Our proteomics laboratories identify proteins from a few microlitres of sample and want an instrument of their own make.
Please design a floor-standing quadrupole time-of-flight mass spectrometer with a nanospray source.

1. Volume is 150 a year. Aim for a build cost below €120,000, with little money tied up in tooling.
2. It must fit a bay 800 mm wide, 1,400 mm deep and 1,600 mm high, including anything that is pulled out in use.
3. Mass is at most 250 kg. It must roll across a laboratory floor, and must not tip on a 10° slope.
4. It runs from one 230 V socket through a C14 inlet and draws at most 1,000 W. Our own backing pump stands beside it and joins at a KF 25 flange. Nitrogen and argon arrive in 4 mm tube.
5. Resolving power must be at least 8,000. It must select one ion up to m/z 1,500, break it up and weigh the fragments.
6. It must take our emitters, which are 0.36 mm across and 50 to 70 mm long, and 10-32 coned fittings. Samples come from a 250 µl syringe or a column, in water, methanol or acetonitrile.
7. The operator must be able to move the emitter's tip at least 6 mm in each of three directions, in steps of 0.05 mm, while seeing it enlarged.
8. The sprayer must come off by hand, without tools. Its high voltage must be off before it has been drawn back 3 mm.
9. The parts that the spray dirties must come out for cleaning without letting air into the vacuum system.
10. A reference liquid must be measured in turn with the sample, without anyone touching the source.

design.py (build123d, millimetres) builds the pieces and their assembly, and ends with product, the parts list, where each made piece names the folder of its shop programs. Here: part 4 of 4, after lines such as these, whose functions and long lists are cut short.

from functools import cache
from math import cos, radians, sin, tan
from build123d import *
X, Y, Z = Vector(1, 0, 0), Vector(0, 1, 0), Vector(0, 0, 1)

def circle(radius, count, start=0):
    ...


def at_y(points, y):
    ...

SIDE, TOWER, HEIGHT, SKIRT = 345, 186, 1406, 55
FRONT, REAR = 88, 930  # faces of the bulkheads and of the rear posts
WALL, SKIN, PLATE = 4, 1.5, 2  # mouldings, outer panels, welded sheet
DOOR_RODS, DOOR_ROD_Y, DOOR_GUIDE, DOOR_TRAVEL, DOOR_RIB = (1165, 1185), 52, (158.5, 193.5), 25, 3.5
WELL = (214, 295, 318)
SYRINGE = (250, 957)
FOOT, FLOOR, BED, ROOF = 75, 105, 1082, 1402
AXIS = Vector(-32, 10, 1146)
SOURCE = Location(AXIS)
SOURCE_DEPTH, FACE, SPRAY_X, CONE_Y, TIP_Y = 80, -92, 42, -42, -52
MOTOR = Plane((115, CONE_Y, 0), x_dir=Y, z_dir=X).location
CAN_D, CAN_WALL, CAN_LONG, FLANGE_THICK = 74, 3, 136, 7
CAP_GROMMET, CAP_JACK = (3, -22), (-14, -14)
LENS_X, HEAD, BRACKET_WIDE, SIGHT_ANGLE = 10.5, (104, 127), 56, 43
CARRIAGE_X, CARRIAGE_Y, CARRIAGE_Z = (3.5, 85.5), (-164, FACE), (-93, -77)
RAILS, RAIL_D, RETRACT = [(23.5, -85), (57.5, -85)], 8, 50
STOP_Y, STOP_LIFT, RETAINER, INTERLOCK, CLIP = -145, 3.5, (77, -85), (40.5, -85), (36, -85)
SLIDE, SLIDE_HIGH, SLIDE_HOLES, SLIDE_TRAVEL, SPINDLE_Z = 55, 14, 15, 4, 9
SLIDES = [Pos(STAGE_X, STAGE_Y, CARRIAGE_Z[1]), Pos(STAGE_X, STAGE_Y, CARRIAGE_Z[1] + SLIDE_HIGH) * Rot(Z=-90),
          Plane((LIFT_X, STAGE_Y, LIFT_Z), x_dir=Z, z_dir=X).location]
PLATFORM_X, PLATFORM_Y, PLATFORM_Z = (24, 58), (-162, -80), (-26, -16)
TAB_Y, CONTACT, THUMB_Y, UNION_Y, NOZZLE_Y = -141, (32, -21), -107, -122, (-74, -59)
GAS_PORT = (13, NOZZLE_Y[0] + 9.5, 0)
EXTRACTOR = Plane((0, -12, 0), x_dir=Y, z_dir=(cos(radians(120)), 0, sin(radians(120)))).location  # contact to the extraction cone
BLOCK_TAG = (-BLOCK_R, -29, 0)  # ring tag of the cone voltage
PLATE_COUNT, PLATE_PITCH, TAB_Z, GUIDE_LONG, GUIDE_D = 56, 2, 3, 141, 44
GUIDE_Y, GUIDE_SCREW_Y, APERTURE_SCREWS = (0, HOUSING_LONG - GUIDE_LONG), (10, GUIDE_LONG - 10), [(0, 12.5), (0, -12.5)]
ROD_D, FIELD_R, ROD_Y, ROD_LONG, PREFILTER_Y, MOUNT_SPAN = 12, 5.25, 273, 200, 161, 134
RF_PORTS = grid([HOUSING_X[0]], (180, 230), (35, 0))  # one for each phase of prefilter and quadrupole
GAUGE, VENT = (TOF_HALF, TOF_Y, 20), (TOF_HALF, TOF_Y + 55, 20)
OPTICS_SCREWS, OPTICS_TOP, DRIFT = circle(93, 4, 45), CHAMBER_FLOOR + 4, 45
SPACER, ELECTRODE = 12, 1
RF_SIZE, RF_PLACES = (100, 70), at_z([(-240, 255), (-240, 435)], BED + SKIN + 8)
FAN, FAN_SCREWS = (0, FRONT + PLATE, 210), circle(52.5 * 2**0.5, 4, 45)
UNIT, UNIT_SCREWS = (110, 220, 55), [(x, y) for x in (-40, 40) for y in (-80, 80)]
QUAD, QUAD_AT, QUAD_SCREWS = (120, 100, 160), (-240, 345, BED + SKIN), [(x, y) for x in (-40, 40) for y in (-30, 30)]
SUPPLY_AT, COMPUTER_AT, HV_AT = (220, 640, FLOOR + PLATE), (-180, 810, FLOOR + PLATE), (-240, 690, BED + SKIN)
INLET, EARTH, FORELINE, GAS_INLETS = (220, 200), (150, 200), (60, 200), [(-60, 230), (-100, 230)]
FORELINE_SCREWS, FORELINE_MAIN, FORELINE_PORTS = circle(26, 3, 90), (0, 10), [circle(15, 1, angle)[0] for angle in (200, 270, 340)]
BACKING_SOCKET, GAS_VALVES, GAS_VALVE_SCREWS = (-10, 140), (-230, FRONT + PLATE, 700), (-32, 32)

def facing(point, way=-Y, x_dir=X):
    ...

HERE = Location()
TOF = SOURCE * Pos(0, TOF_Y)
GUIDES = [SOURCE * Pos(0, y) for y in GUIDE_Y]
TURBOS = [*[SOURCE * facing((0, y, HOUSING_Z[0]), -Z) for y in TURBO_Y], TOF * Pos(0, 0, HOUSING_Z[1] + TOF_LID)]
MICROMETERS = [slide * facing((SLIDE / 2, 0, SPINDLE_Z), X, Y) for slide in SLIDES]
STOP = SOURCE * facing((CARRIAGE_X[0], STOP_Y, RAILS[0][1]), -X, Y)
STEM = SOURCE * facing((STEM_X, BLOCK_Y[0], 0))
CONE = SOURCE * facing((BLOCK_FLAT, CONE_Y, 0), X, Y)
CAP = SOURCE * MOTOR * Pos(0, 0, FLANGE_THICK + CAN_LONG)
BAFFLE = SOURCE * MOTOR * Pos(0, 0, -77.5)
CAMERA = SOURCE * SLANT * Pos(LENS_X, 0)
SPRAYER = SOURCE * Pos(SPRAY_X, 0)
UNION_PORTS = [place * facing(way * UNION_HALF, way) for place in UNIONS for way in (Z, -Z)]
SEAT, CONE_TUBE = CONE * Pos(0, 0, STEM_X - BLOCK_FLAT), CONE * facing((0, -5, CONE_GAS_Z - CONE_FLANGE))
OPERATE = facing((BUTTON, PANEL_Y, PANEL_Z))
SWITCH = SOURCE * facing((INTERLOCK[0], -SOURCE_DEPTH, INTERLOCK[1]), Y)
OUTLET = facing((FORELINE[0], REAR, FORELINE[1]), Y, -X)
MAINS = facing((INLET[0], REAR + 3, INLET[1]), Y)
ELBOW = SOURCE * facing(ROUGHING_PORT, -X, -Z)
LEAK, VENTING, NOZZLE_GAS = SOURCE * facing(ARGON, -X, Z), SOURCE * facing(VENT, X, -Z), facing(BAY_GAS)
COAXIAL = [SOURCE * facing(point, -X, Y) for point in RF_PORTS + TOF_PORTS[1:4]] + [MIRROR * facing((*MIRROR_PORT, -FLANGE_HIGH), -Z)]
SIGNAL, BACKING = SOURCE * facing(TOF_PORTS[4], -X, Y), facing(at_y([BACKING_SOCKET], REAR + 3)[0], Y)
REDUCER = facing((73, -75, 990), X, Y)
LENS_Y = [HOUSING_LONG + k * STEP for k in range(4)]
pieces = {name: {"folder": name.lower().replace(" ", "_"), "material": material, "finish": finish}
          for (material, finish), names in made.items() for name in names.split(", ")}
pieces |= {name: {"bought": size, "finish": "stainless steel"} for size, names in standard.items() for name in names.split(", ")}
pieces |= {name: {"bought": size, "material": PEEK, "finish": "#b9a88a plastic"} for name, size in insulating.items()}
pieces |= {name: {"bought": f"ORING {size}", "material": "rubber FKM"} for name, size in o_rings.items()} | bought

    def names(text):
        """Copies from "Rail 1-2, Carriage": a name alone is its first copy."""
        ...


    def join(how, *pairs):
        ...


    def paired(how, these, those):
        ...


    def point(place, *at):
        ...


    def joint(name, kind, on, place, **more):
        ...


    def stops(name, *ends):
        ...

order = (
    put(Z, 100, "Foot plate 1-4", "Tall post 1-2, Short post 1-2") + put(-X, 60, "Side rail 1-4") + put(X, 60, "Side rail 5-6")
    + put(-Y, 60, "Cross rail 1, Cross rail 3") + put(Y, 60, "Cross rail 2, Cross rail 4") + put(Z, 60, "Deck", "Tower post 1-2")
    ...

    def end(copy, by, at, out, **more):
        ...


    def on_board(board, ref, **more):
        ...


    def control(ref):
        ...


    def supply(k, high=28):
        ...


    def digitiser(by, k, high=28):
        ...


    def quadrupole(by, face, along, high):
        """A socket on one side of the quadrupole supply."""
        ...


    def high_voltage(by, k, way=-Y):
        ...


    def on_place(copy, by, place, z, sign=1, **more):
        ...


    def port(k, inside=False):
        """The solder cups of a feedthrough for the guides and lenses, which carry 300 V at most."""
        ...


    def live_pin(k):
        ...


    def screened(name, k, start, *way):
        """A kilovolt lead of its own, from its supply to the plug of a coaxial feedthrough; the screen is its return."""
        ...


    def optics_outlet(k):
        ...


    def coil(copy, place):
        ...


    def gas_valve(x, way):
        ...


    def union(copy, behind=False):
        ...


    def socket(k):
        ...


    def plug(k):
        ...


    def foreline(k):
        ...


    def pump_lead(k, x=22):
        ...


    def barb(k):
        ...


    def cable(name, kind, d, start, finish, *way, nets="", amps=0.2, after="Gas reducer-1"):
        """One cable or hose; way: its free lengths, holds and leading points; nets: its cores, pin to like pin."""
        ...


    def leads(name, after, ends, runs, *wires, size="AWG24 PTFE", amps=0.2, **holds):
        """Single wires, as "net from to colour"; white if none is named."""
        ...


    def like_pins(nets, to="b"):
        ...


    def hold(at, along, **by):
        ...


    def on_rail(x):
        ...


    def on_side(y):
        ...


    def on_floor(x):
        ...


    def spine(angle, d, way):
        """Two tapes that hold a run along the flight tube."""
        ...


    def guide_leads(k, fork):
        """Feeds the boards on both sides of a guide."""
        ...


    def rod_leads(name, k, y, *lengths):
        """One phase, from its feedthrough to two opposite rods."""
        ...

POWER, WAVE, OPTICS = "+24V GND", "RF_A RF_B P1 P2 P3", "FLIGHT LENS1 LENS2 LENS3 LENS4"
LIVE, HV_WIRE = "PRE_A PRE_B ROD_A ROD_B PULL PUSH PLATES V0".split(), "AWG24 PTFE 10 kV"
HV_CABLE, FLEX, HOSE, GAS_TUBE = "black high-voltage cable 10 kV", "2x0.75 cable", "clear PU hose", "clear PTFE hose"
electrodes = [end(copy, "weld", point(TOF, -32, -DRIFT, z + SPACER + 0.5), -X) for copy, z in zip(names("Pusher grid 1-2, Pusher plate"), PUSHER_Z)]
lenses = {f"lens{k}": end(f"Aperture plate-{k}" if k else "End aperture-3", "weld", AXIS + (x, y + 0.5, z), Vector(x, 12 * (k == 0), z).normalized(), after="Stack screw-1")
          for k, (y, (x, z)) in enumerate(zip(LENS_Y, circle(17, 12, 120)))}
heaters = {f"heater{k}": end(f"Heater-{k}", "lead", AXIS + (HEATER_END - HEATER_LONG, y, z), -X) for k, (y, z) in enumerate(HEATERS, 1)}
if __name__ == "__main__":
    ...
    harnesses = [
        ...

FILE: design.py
        leads("Baffle motor", "Motor can-1", {"a": on_place("Motor-1", "lead", SOURCE * MOTOR * Pos(0, -12), FLANGE_THICK + 40), "b": plug(3) | {"fitted_in_place": True},
                                              "jack": on_place("Camera jack-1", "solder", CAP * Pos(CAP_JACK), -7, -1)},
              [["a", 60, "y"], ["jack", 70, (180, -46, 1140), "y"],
               {"via": ["y", 47, "grommet", 395, (278, -30, 1080), (240, -5, 997), (185, 40, 1018), (150, 62, 1080), "b"], "cover": "sleeve"}],
              *like_pins("A1 A2 B1 B2"), *[f"{net} {side}.{pin + first} b.{pin + 5} {colour}" for side, first in (("jack", 1), ("a", 5))
                                           for pin, (net, colour) in enumerate((("+12V", "red"), ("GND", "black")))], "HOME a.7 b.7 blue", size="AWG24", amps=0.4,
              y=hold((185, -29, 1124), X), grommet=hold(point(CAP, *CAP_GROMMET, 4), X, by="Grommet-1")),
        cable("Interlock", "grey 2x0.14 cable", 3.5, on_place("Interlock switch-1", "lead", SWITCH, 16), plug(4),
              285, (30, -40, 1030), (80, -36, 1012), (122, 45, 1040), nets="SAFE ENABLE", amps=0.01),
        cable("Camera", "black 2x0.14 cable", 2.6, on_place("Camera-1", "mould", CAMERA * Pos(10, 0), HEAD[1] + 42, drawn="Camera plug-2"),
              on_place("Camera jack-1", "mould", CAP * Pos(CAP_JACK), 33, drawn="Camera plug-1"),
              325, (235, -34, 1316), (305, -38, 1275), (328, -42, 1205), (305, -45, 1150), nets="+12V GND", amps=0.1),
        cable("Spray gas", GAS_TUBE, 4, union("Gas union-1"), on_place("Gas reducer-1", "fitting", REDUCER, 15), 230, (112, 35, 1070), (132, -30, 1005)),
        cable("Nebuliser gas", "white PTFE hose", 1.6, on_place("Gas reducer-1", "fitting", REDUCER, -13, -1),
              end("Gas screw-1", "fitting", point(SPRAYER * Pos(GAS_PORT), 5, 0, 0), X), 220, (48, -92, 1015), (70, -115, 1075), (44, -95, 1135)),
        cable("Sample line", "clear capillary hose", 0.8, end("Needle port-1", "fitting", (SYRINGE[0], 108, SYRINGE[1]), -Y),
              on_place("Inlet fitting-1", "fitting", UNION_PORTS[0], 10), 370, (235, 20, 990), (170, -75, 1110), (115, -85, 1168),
              hold(AXIS + (108, FACE - 1, 26), -X, by="tape", on="Front plate-1"), 175, (52, -105, 1175), (40, -160, 1160), (18, -165, 1148)),
        cable("Reference line", "clear capillary hose", 0.36, on_place("Fitting-2", "fitting", UNION_PORTS[2], 10),
              {"by": "open", "at": (200, -75, 1395), "out": (-0.8, 0.2, -0.56)}, 250, (30, -40, 1295), after="@reference"),

        leads("Mains", "Foreline screw-1", {"a": on_place("Mains inlet-1", "spade 4.8", MAINS, -30, -1, pitch=10, row=tuple(X)),
                                            "b": end("Power supply-1", "ferrule", Vector(SUPPLY_AT) + (0, UNIT[1] / 2, 28), Y, pitch=8, row=tuple(X)),
                                            "stud": end("Earth stud-1", "ring M4", (EARTH[0], REAR, EARTH[1]), X, row=tuple(-Y))},
              [["a", 65, "y"], ["stud", 120, (185, 900, 195), "y"], ["y", 100, "b"]], "L a.1 b.1 brown", "N a.2 b.2 blue", "PE a.3 stud.1 green-yellow",
              "PE stud.1 b.3 green-yellow", size="0.75 mm2", amps=3, y=hold((215, 835, 180), -Y)),
        cable("Control power", FLEX, 6, supply(0), control("J1"), 775, (170, 430, 170), (110, 200, 500), (55, 170, 660), nets=POWER, amps=3.5),
        cable("Pump 1 power", FLEX, 6, supply(1), pump_lead(1), 400, (170, 470, 170), *spine(-70, 6, Z), 525, (10, 250, 860), nets=POWER, amps=5),
        cable("Pump 2 power", FLEX, 6, supply(2), pump_lead(2), 405, (190, 470, 185), *spine(-60, 6, Z), 320, nets=POWER, amps=5),
        cable("Pump 3 power", FLEX, 6, supply(3), end("Turbopump-3", "lead", point(TURBOS[2], 62, 0, 125), X),
              415, (210, 470, 200), *spine(-30, 6, Z), 655, (128, 610, 1100), (115, 655, 1320), nets=POWER, amps=5),
        cable("High-voltage power", FLEX, 6, supply(4), high_voltage("ferrule", 0),
              540, (215, 440, 160), *spine(-110, 6, Z), 535, (-146, 495, 1060), (-165, 500, 1125), (-260, 520, 1125), nets=POWER, amps=1),
        cable("Quadrupole power", "2x1 cable", 6, supply(3, 46), quadrupole("ferrule", Y, -20, 110),
              485, (195, 440, 200), *spine(-97, 6, Z), 600, (-115, 470, 1010), (-145, 455, 1075), (-165, 480, 1180), (-245, 450, 1194), nets=POWER, amps=6.5),
        cable("Digitiser power", FLEX, 6, supply(5), digitiser("ferrule", 1), 770, (230, 380, 125), (-100, 480, 120), (-150, 600, 130), nets=POWER, amps=1),
        cable("Syringe drive", "3x0.25 cable", 4, control("J2"), end("Syringe drive-1", "lead", (255, WELL[2] - 3, 905), Y),
              425, (80, 170, 780), (240, 335, 820), (255, 345, 878), nets="+24V GND INFUSE"),
        cable("Source socket", "7x0.25 cable", 5, control("J3"), socket(3), 135, (45, 145, 795), on_rail(75), 340, (138, 150, 1110), nets="A1 A2 B1 B2 +12V GND HOME", amps=0.4),
        cable("Interlock socket", "2x0.14 cable", 3.5, control("J4"), socket(4), 130, (25, 140, 800), on_rail(60), 305, (122, 135, 1095), nets="SAFE ENABLE", amps=0.01),
        cable("Panel", "5x0.14 cable", 4, control("J5"), on_board("Panel board-1", "J1"), 145, (-10, 140, 800), on_rail(45), 640, (78, 160, 1060), (80, 160, 1290), (98, 100, 1354),
              nets="+5V VACUUM OPERATE BUTTON GND", amps=0.02, after="@upper front"),
        leads("Heaters", "Block screw-1", {"a": control("J6"), **heaters},
              [{"via": ["a", 120, (-70, 135, 800), "rail", 385, (-104, 110, 1035), (-108, 30, 1060), (-112, 4, 1090), (-110, 4, 1135), "y"], "cover": "sleeve"},
               ["y", 62, (-81, -5, 1150), (-83, -30, 1152), "heater1"], ["y", 62, (-81, -5, 1143), (-83, -30, 1140), "heater2"]],
              *[f"{wire} {heater}.{pin}" for heater in heaters for pin, wire in enumerate(("+24V a.1", "HEAT a.2"), 1)], "BLOCK a.3 heater1.3 blue", "GND a.4 heater1.4 black",
              size="AWG26 PTFE", amps=1, rail=on_rail(-100), y=hold((-92, 6.3, 1146), X)),

        leads("Cone voltages", "Block screw-1", {"a": quadrupole("JST XH 2", X, -35, 125), "block": end("Tag screw-1", "ring M3", AXIS + BLOCK_TAG, Z, row=tuple(-X)),
                                                 "cone": on_place("Extractor contact-1", "solder", SOURCE * EXTRACTOR, 46)},
              [{"via": ["a", 380, (-140, 240, 1200), (-132, 100, 1195), (-124, 20, 1190), (-112, 4, 1168), "y"], "cover": "sleeve"},
               ["y", 50, (-81, -3, 1160), (-75, -14, 1168), "block"], ["y", 80, (-79, 2, 1168), (-66, 0, 1193), "cone"]],
              "CONE a.1 block.1", "EXTRACTOR a.2 cone.1 blue", size="AWG26 PTFE", amps=0.001, y=hold((-92, 6.3, 1151), X)),
        cable("Quadrupole control", "4x0.25 cable", 4.5, control("J8"), quadrupole("JST XH 4", -Y, -20, 135), 160, (-110, 145, 766), on_rail(-134),
              515, (-156, 215, 1060), (-166, 215, 1180), (-245, 240, 1219), nets="ENABLE SDA SCL GND", amps=0.01),
        *[leads(f"Bias {board}", "Gas reducer-1", {"a": quadrupole("JST XH 2", face, 15, 80), "b": on_board(f"RF board-{board}", "J3")}, [["a", 95, "b"]],
                *like_pins("BIAS GND"), amps=0.001) for board, face in ((1, -Y), (2, Y))],
        leads("Aperture supply", "Gas reducer-1", {"a": quadrupole("lead", X, -10, 70), "b": port(2)}, [["a", 85, "b"]], *like_pins("ENTRANCE EXIT"), amps=0.001),
        *[screened(f"{name} {LIVE[k - 1][-1]}", k, quadrupole("mould", -Y, along, AXIS.Z + RF_PORTS[k - 1][2] - QUAD_AT[2]), length)
          for name, phases, along, length in (("Prefilter", (1, 2), -3, 155), ("Quadrupole", (3, 4), 30, 85)) for k in phases],
        *[cable(f"RF {board} control", "4x0.25 cable", 4.5, control(f"J{6 + k}"), on_board(f"RF board-{board}", "J1"), 110 + 25 * k, (-100 - 5 * k, 135 + 5 * k, 790 - 12 * k), on_rail(-110 - 12 * k),
                375 + 72 * k, (-150, y - 25, 1060), (-175, y - 22, 1125), (-255, y - 8, 1140), nets=f"+24V GND LEVEL{k}>LEVEL CLOCK") for board, k, (_, y, _) in zip((1, 2), (1, 3), RF_PLACES)],
        cable("High-voltage control", "4x0.14 cable", 4, control("J10"), high_voltage("JST XH 4", 1) | {"keyed": "label"},
              210, (-125, 150, 735), on_rail(-158), 710, (-140, 515, 1060), (-160, 518, 1135), (-240, 535, 1135), nets="ENABLE SDA SCL GND", amps=0.01),
        cable("Digitiser link", "3x0.14 cable", 4, control("J11"), digitiser("JST XH 3", 0), 680, (-90, 150, 620), (-130, 170, 190),
              hold((-160, 280, FLOOR + PLATE + 2.5), Y, by="tape", on="Floor-1"), 425, nets="TX RX GND", amps=0.01),
        leads("Fan", "Fan screw-1", {"a": control("J12"), "b": end("Fan-1", "lead", Vector(FAN) + (0, 12, 60), Z)}, [["a", 440, (-5, 125, 640), "b"]], "+24V a.1 b.1 red", "GND a.2 b.2 black"),
        cable("Gauge", "5x0.14 cable", 4, control("J13"), end("Gauge-1", "lead", AXIS + GAUGE + (37, 0, -20), -Z), 790, (90, 250, 760), (135, 640, 1000), nets="+24V GND PRESSURE PERMIT SAFE", amps=0.1),
        cable("Pump 1 control", "3x0.14 cable", 4, control("J14"), pump_lead(1, 5), 200, (-27, 145, 810), nets="RUN SPEED1 GND", amps=0.01),
        cable("Pump 2 control", "3x0.14 cable", 4, control("J15"), pump_lead(2, 5), 340, (-22, 280, 800), nets="RUN SPEED2 GND", amps=0.01),
        cable("Pump 3 control", "3x0.14 cable", 4, control("J16"), end("Turbopump-3", "lead", point(TURBOS[2], 62, 12, 125), X),
              820, (60, 260, 790), (130, 720, 960), on_side(780), 390, (130, 720, 1310), nets="RUN SPEED3 GND", amps=0.01),
        cable("Backing pump control", "2x0.14 cable", 3.5, on_place("Socket-5", "solder", BACKING, -14, -1, pitch=1.5), control("J17"),
              170, *on_floor(-20), 660, (-32, 160, 300), (-32, 150, 620), nets="+24V BACKING", amps=0.1),
        cable("Vent valve", "2x0.14 cable", 3.5, control("J18"), coil("Vent valve-1", VENTING), 850, (100, 250, 740), (120, 700, 1000), nets="+24V VENT", amps=0.1),
        cable("Argon valve", "2x0.14 cable", 3.5, control("J19"), coil("Argon leak-1", LEAK), 110, (-80, 135, 805), on_rail(-88),
              565, (-112, 200, 960), (-135, 370, 1060), (-135, 385, 1215), nets="+24V ARGON", amps=0.1),
        cable("Gas valves", "3x0.14 cable", 4, control("J20"), on_place("Gas valves-1", "lead", facing(GAS_VALVES, Y) * Pos(12, 0), 50), 210, (-150, 190, 690), nets="+24V NEBULISER CURTAIN", amps=0.2),
        *[leads(f"RF {k}", "Gas reducer-1", {"a": on_board(f"RF board-{k}", "J2"), "b": port(2 * k - 1)}, [["a", length, "b"]], *like_pins(WAVE)) for k, length in ((1, 195), (2, 110))],
        cable("Reference supply", HV_CABLE, 4, high_voltage("mould", 2), socket(1), 670, (-215, 520, 1170), (-60, 300, 1270), (100, 170, 1278), nets="REFERENCE", amps=0.001),
        cable("Emitter supply", HV_CABLE, 4, high_voltage("mould", 3), socket(2), 705, (-190, 540, 1180), (-40, 380, 1250), (90, 260, 1210), (105, 160, 1135), nets="EMITTER", amps=0.001),
        cable("Optics supply", "5x0.14 cable", 4, optics_outlet(0), port(4), 115, nets=OPTICS, amps=0.001),
        *[screened(name, k + 4, optics_outlet(k), 90) for k, name in enumerate(("Puller", "Pusher", "Detector"), 1)],
        screened("Mirror", 8, high_voltage("mould", 2, Y), 475, (-226, 875, 1090), *spine(175, 5, -Z), 400, (-185, 665, 210), (-125, 672, 112)),
        cable("Trigger", "coax", 2.8, high_voltage("SMA", 1, Y), digitiser("SMA", 0, 46) | {"keyed": "label"}, 460, (-245, 885, 1085), *spine(152, 3, -Z), 335, (-185, 625, 215)),
        cable("Detector signal", "coax", 2.8, on_place("Preamplifier-1", "SMA", SIGNAL, 60, row=tuple(Y)), digitiser("SMA", -1),
              600, (-270, 790, 1180), (-195, 880, 1120), *spine(165, 3, -Z), 340, (-215, 630, 190)),

        guide_leads(1, 112),
        guide_leads(2, 469),
        rod_leads("Prefilter rod", 1, PREFILTER_Y + 8.5, 115, 55),
        rod_leads("Prefilter rod", 2, PREFILTER_Y + 8.5, 75, 70),
        rod_leads("Quadrupole rod", 3, ROD_Y - 51, 115, 55),
        rod_leads("Quadrupole rod", 4, ROD_Y - 35, 75, 70),
        leads("Apertures", "@analyser", {"a": port(2, True), "entrance": end("End aperture-1", "weld", AXIS + (-9, GUIDE_LONG + ELECTRODE, 9), Y, after="Aperture screw-1"),
                                         "exit": end("End aperture-2", "weld", AXIS + (-9, GUIDE_Y[1] - ELECTRODE, 9), -Y, after="Aperture screw-3")},
              [["a", 20, "y"], ["y", 185, (-62, 262, 1195), (-62, 200, 1198), (-66, 163, 1175), (-50, 160, 1162), "entrance"], ["y", 135, (-72, 345, 1174), (-52, 376, 1166), "exit"]],
              "ENTRANCE a.1 entrance.1", "EXIT a.2 exit.1", amps=0.001, y=hold((-74, 277, 1169), X)),
        leads("Optics", "Joint bolt-1", {"a": port(4, True), "grid": electrodes[0], **lenses},
              [["a", 32, "y"], ["y", 75, "grid"],
               *[["y", length, tuple(AXIS + (x, LENS_Y[-1] + 8, z)), name] for name, length, (x, z) in zip(lenses, (135, 115, 100, 95), circle(22, 12, 120))]],
              *[f"{net} a.{pin} {name}.1" for pin, (net, name) in enumerate(zip(OPTICS.split(), ["grid", *lenses]), 1)], amps=0.001, y=hold((-112, 607, 1172), X)),
        *[leads(name, "Joint bolt-1", {"a": live_pin(k), "b": electrode}, [["a", length, "b"]], *like_pins(LIVE[k - 1]), size=HV_WIRE, amps=0.001)
          for name, k, electrode, length in (("Puller", 5, electrodes[1], 95), ("Pusher", 6, electrodes[2], 100),
                                             ("Channel plates", 7, end("Detector-1", "lead", point(TOF, -23, DRIFT, OPTICS_TOP + 22), -X), 105))],
        cable("Anode", "coax", 1.8, on_place("Signal feedthrough-1", "SMA", SIGNAL, -27, -1, row=tuple(Y)), on_place("Detector-1", "lead", TOF * Pos(0, DRIFT), OPTICS_TOP + 30),
              125, (-60, 728, 1180), after="Joint bolt-1"),
        leads("Mirror", "Divider board-1", {"a": live_pin(8), "b": on_board("Divider board-1", "J1", out=tuple(X)),
                                            "shell": on_place("Coaxial feedthrough-8", "weld", COAXIAL[7] * Pos(0, 7), -20, -1)},
              [["a", 60, (-88, 677, 220), "b"], ["shell", 60, (-92, 664, 213), "b"]], "V0 a.1 b.1", "V11 shell.1 b.2 black", size=HV_WIRE, amps=0.001),

        cable("Source roughing", "clear wire-reinforced PVC hose", 20, end("Roughing elbow-1", "fitting", point(ELBOW, 30, 0, 24), -Z),  # it is pushed over both barbs
              on_place("Roughing fitting-1", "fitting", OUTLET * Pos(FORELINE_MAIN) * Pos(0, 3), -52, -1),
              905, (-136, 40, 1045), (-130, 110, 1010), (-130, 380, 985), (-50, 490, 910), (70, 610, 890), *spine(0, 20, -Z), 330, (88, 715, 275), (64, 810, 214)),
        cable("Pump 1 backing", HOSE, 10, barb(1), foreline(2), 660, (-142, 135, 955), (-165, 400, 925), *spine(207, 10, -Z), 530, (-175, 720, 290), (-100, 815, 235), (25, 822, 182)),
        cable("Pump 2 backing", HOSE, 10, barb(2), foreline(1), 465, (-142, 340, 950), *spine(-45, 10, -Z), 435, (125, 690, 260), (105, 815, 195)),
        cable("Pump 3 backing", HOSE, 10, barb(3), foreline(3), 745, (-170, 740, 1330), (-130, 872, 1180), (-100, 865, 1000), *spine(110, 10, -Z), 310, (-30, 825, 230)),
        cable("Argon", GAS_TUBE, 4, union("Gas union-2", True), union("Argon leak-1"), 250, (-70, 870, 250), *spine(130, 4, Z), 615, (-175, 640, 950), (-158, 440, 1040), (-174, 428, 1145)),
        cable("Cell gas", GAS_TUBE, 3, union("Argon leak-1", True), on_place("Cell barb-1", "fitting", GUIDES[1] * Pos(0, GUIDE_SCREW_Y[0]), 19), 90, (-55, 412, 1190), after="@analyser"),
        cable("Nitrogen", GAS_TUBE, 4, union("Gas regulator-1", True), gas_valve(0, -Z), 215, (-85, 850, 190), *on_floor(-40), 690, (-120, 150, 250), (-225, 115, 560)),
        cable("Bay gas", GAS_TUBE, 4, gas_valve(12, Z), union("Gas union-1", True), 650, (-170, 170, 800), (55, 185, 890), (96, 150, 1050)),
        cable("Cone gas", GAS_TUBE, 3, gas_valve(-12, Z), on_place("Cone gas tube-1", "fitting", CONE_TUBE, 15), 170, on_rail(-180),
              535, (-112, 112, 1028), (-114, 30, 1055), (-117, 4, 1090), (-112, 6, 1132), (-92, 6.3, 1141), (-80, -8, 1136), (-70, -26, 1118), (-32, -32, 1104), (-12, -32, 1108)),
    ]

    def act(name, joint, to, grip, place, at, by, *curve):
        return {"act": name, "joint": joint, "from": 0, "to": to, "grip": grip, "at": point(place, *at), "hold": "Tall post-1", "by": by, "curve": curve, "source": "worked"}

    tables = ("x table", "y table", "z table")
    turns, release = SLIDE_TRAVEL / 0.5 * 360, 12 * 360
    product = {
        "name": "Quadrupole time-of-flight mass spectrometer",
        "yearly": 150,
        "pieces": pieces,
        "bodies": {
            "frame": ["Tall post-1"],
            "carriage": names("Carriage, Stop body, Stop spring, Cable clip, Clip screw, Slide base 1, Slide spring 1, Slide screw 1-2, Micrometer sleeve 1"),
            "stop": names("Stop pin, Stop knob"),
            "retainer": ["Retaining screw-1"],
            "x table": names("Slide table 1, Slide base 2, Slide spring 2, Slide screw 3-4, Micrometer sleeve 2"),
            "y table": names("Slide table 2, Stage angle, Slide lock screw, Table screw 1-2, Slide base 3, Slide spring 3, Slide screw 5-6, Micrometer sleeve 3"),
            "z table": names("Slide table 3, Platform bracket, Table screw 3-4, Platform, Platform screw 1-2, Locating tab, Contact pin 2, Spray plug 2, Platform cap"),
            **{f"{axis} micrometer": [f"Micrometer thimble-{k}"] for k, axis in enumerate("xyz", 1)},
            "sprayer screw": ["Sprayer screw-1"],
            "sprayer": names("Sprayer base, Union holder, Holder screw, Union, Union screw, Inlet fitting, Fitting 1, Head screw, Gas screw, Sheath, Emitter"),
            "interlock": ["Interlock plunger-1"],
            "baffle": names("Baffle, Baffle screw, Motor shaft"),
            "valve": names("Valve stem, Stem seal 1-2, Valve lever, Lever pin"),
            "focus": ["Focus ring-1"],
            "door": names("Door, Door rod 1-2"),
            "button": names("Button, Operate plunger"),
            "syringe": names("Syringe pusher, Syringe plunger, Syringe screw 2"),
        },
        "joins": [
            *join("weld", ("Tall post 1-2", "Side rail 1-4"), ("Short post 1-2", "Side rail 5-6"), ("Tower post 1-2", "Side rail 7-8, Deck"),
                  ("Tall post 1, Short post 1", "Cross rail 1, Cross rail 3, Lower bulkhead"), ("Tall post 2, Short post 2", "Cross rail 2, Cross rail 4, Service panel"),
                  ("Tall post 1, Tower post 1", "Roof rail 1, Upper bulkhead"), ("Tall post 2, Tower post 2", "Roof rail 2"), ("Bearer 1-2", "Side rail 3, Side rail 7"),
                  ("Floor", "Cross rail 1-2"), ("Deck", "Cross rail 3-4, Side rail 6"), ("Flight tube", "Flight flange 1-2"), ("Liner", "Mirror grid, Liner steady")),
            *paired("weld", "Pusher mesh 1-2, Mirror mesh", "Pusher grid 1-2, Mirror grid"),  # stretched, then spot-welded all round
            *paired("weld", "Foot plate 1-4", "Cross rail 1-2, Cross rail 1-2"),
            *join("solder", ("Guide board 1-2", f"Guide plate 1-{PLATE_COUNT}"), ("Guide board 3-4", f"Guide plate {PLATE_COUNT + 1}-{2 * PLATE_COUNT}"),
                  ("Divider board", "Mirror plate, Mirror ring 1-10, Mirror grid"), ("Panel board", "Operate switch")),
            *join("press", ("Tray", "Tray standoff 1-8"), ("Lower bulkhead", "Bulkhead standoff 1-6"), ("Upper bulkhead", "Bay nut 1-2"), ("Service panel", "Earth stud"),
                  ("Analyser housing", "Guide pin 1-2, Mount pin 1-6"), ("Front plate", "Plate pin 1-2"), ("Door guide", "Door bushing 1-2"),
                  ("Block cover", "Lever stop 1-2"), ("Lever pin", "Valve lever, Valve stem")),
            *join("press", ("Emitter", "Head screw, Fitting 1"), ("Reference needle", "Fitting 3")),  # ferrules grip them, and let go when undone
            *paired("press", "Micrometer sleeve 1-3", "Slide base 1-3"),  # each slide's own bracket clamps the stem
            *paired("press", "Plug 1-4, Camera plug 1-2, Spray plug 1-2", "Socket 1-4, Camera jack, Camera, Contact pin 1-2"),  # held by their latches and contact springs
            *join("braze", ("Sprayer base", "Sheath"), ("Gas cone", "Cone gas tube")),
            *join("glue", ("Header", "Badge, Light pipe 1-2, Port plug"), ("Front plate", "Hot sign"), ("Door", "Door rod 1-2"),
                  ("Block support", "Blanking plug, Extractor contact"), ("Button", "Operate plunger")),
        ],
        "joints": [
            # Off its thread, the retaining screw lies loose in the carriage and rides with it
            joint("retainer", "screw", "frame", SOURCE * facing(at_y([RETAINER], FACE)[0]), pitch=0.7, range=[0, release], comes_out=True),
            joint("stop", "slide", "carriage", STOP, range=[0, STOP_LIFT]),
            joint("carriage", "slide", "frame", SOURCE * facing(at_y(RAILS, STOP_Y)[0]), range=[0, RETRACT], after={"retainer": release, "stop": STOP_LIFT}),
            *[joint(table, "slide", on, SOURCE * place, range=[-SLIDE_TRAVEL, SLIDE_TRAVEL]) for table, on, place in zip(tables, ("carriage", *tables), MICROMETERS)],
            *[joint(f"{table[0]} micrometer", "screw", on, SOURCE * place, pitch=0.5, range=[-turns, turns]) for table, on, place in zip(tables, ("carriage", *tables), MICROMETERS)],
            joint("sprayer screw", "screw", "sprayer", SPRAYER * facing((0, THUMB_Y, PLATFORM_Z[1]), -Z), pitch=0.7, range=[0, 2880], comes_out=True),
            joint("sprayer", "slide", "z table", SPRAYER * Pos(0, TAB_Y, PLATFORM_Z[1]), range=[0, 20], comes_out=True, holds_by="hand",
                  after={"retainer": release, "stop": STOP_LIFT, "carriage": RETRACT, "sprayer screw": 2880}),
            joint("interlock", "slide", "frame", SWITCH, range=[-1.5, 0]),
            joint("baffle", "hinge", "frame", BAFFLE, holds_by=names("Motor, Motor shaft")),
            joint("valve", "hinge", "frame", STEM, range=[0, 90], holds_by=names("Stem seal, Ion block")),
            joint("focus", "hinge", "frame", CAMERA, holds_by=names("Focus ring, Lens")),
            joint("door", "slide", "frame", facing((DOOR_GUIDE[0], DOOR_ROD_Y, DOOR_RODS[0]), X, Y), range=[0, DOOR_TRAVEL]),
            joint("button", "slide", "frame", facing(OPERATE.position, Y), range=[0, 1]),
            joint("syringe", "slide", "frame", facing((SYRINGE[0], 250, SYRINGE[1])), range=[-28, 40], holds_by=names("Syringe pusher, Syringe drive")),
        ],
        "stops": [
            *stops("carriage", (0, "Carriage, Front plate"), (RETRACT, "Carriage, Rail washer")),
            *stops("stop", (0, "Stop knob, Stop body"), (STOP_LIFT, "Stop pin, Stop body")),
            *stops("valve", (0, "Valve lever, Lever stop 1"), (90, "Valve lever, Lever stop 2")),
            *stops("door", (0, "Door, Door guide"), (DOOR_TRAVEL, "Door, Door guide")),
            *stops("button", (0, "Button, Header"), (1, "Operate plunger, Operate switch")),
            *stops("syringe", (-28, "Syringe pusher, Syringe drive"), (40, "Syringe pusher, Syringe")),
            *[stop for k, table in enumerate(tables, 1) for stop in stops(table, *[(end, f"Slide table {k}, Slide base {k}") for end in (-SLIDE_TRAVEL, SLIDE_TRAVEL)])],
        ],
        "followers": [
            *[{"joint": table, "between": names(f"Slide table {k}, Micrometer thimble {k}"), "toward": 1} for k, table in enumerate(tables, 1)],
            {"joint": "interlock", "between": names("Interlock plunger, Carriage"), "toward": -1},
        ],
        "springs": [
            {"copy": "Stop spring-1", "from": ["carriage", point(STOP, 0, 0, 3)], "to": ["stop", point(STOP, 0, 0, -8)]},
            *[{"copy": f"Slide spring-{k}", "from": [on, point(SOURCE * place, -24, 0, 3.8)], "to": [table, point(SOURCE * place, 8, 0, 3.8)]}
              for k, (table, on, place) in enumerate(zip(tables, ("carriage", *tables), SLIDES), 1)],
        ],
        "harnesses": harnesses,
        "spec": {
            "size": [2 * SIDE, None, HEIGHT], "volts": 230, "watts": 700, "hot": {"Heater-1": 120, "Heater-2": 120},
            "mates": [["Union-1", "10-32 port"], ["Sprayer base-1", "10-32 port"], ["Foreline-1", "KF 25"], ["Lens-1", "C-mount male"]],
            "wetted": names("Union 1-2, Inlet fitting, Fitting 1-3, Emitter, Reference needle, Syringe, Needle port, Baffle, Gas cone, Sample cone"),
            "meets": ["water", "methanol", "acetonitrile"], "range_c": [15, 120],
            "flows": [{"of": "nitrogen", "in": point(CONE, 0, 0, 0), "out": point(SOURCE, 0, -28, 0), "open": {"valve": 0}, "shut": {"valve": 90}, "bore": 2}],
            "acts": [
                act("key press", "button", 1, "Button-1", OPERATE, (0, 0, 27), ["bought key switch"], [0, 1], [0.5, 2.5], [0.7, 1.5], [1, 4]),
                act("undo retaining screw", "retainer", release, "Retaining screw-1", SOURCE, (RETAINER[0], CARRIAGE_Y[0] - 9, RETAINER[1]), [names("Retaining screw, Carriage")], [0, 200], [30, 10], [release, 10]),
                act("pull stop knob", "stop", STOP_LIFT, "Stop knob-1", STOP, (0, 0, 12), ["Stop spring-1"], [0, 2.8], [STOP_LIFT, 4.7]),
                act("draw stage back", "carriage", RETRACT, "Carriage-1", SOURCE, (SPRAY_X, CARRIAGE_Y[0] + 6, CARRIAGE_Z[0]), [names("Carriage, Rail 1"), names("Carriage, Rail 2")],
                    [0, 1.2], [2, 0.9], [RETRACT, 0.9]),
                act("undo sprayer screw", "sprayer screw", 2880, "Sprayer screw-1", SPRAYER, (0, THUMB_Y, PLATFORM_Z[0] - 7.5), [names("Sprayer screw, Platform bracket")], [0, 80], [30, 5], [2880, 5]),
                act("lift sprayer off", "sprayer", 20, "Union holder-1", SPRAYER, (0, UNION_Y, 0), [], [0, 1.1], [20, 1.1]),
                act("turn micrometer", "y micrometer", turns / 2, "Micrometer thimble-2", SOURCE * MICROMETERS[1], (0, 0, 42), ["Slide spring-2", "grease"], [0, 15], [turns / 2, 13]),
                act("focus lens", "focus", 90, "Focus ring-1", CAMERA, (0, 0, 41), ["grease"], [0, 40], [90, 40]),
                act("shut isolation valve", "valve", 90, "Valve lever-1", STEM, (-18, 0, 7.5), [names(f"Stem seal {k}, Ion block") for k in (1, 2)], [0, 5], [5, 3.5], [90, 3.5]),
                act("slide door", "door", DOOR_TRAVEL, "Door-1", HERE, (195, 36, 1100), [*[names(f"Door rod {k}, Door bushing {k}") for k in (1, 2)], "the bushings' lip seals"], [0, 2], [DOOR_TRAVEL, 1.5]),
            ],
        },
        "order": order,
        "show": [
            {"move": {"y micrometer": -turns / 2, "z micrometer": 360}, "seconds": 1.5}, {"move": {"focus": 60}, "seconds": 0.7},
            {"move": {"button": 1}, "seconds": 0.3}, {"move": {"button": 0}, "light": True, "seconds": 0.3},
            {"move": {"baffle": -90, "syringe": 20}, "seconds": 1.6}, {"move": {"baffle": 0, "syringe": 40}, "seconds": 1.6},
        ],
    }
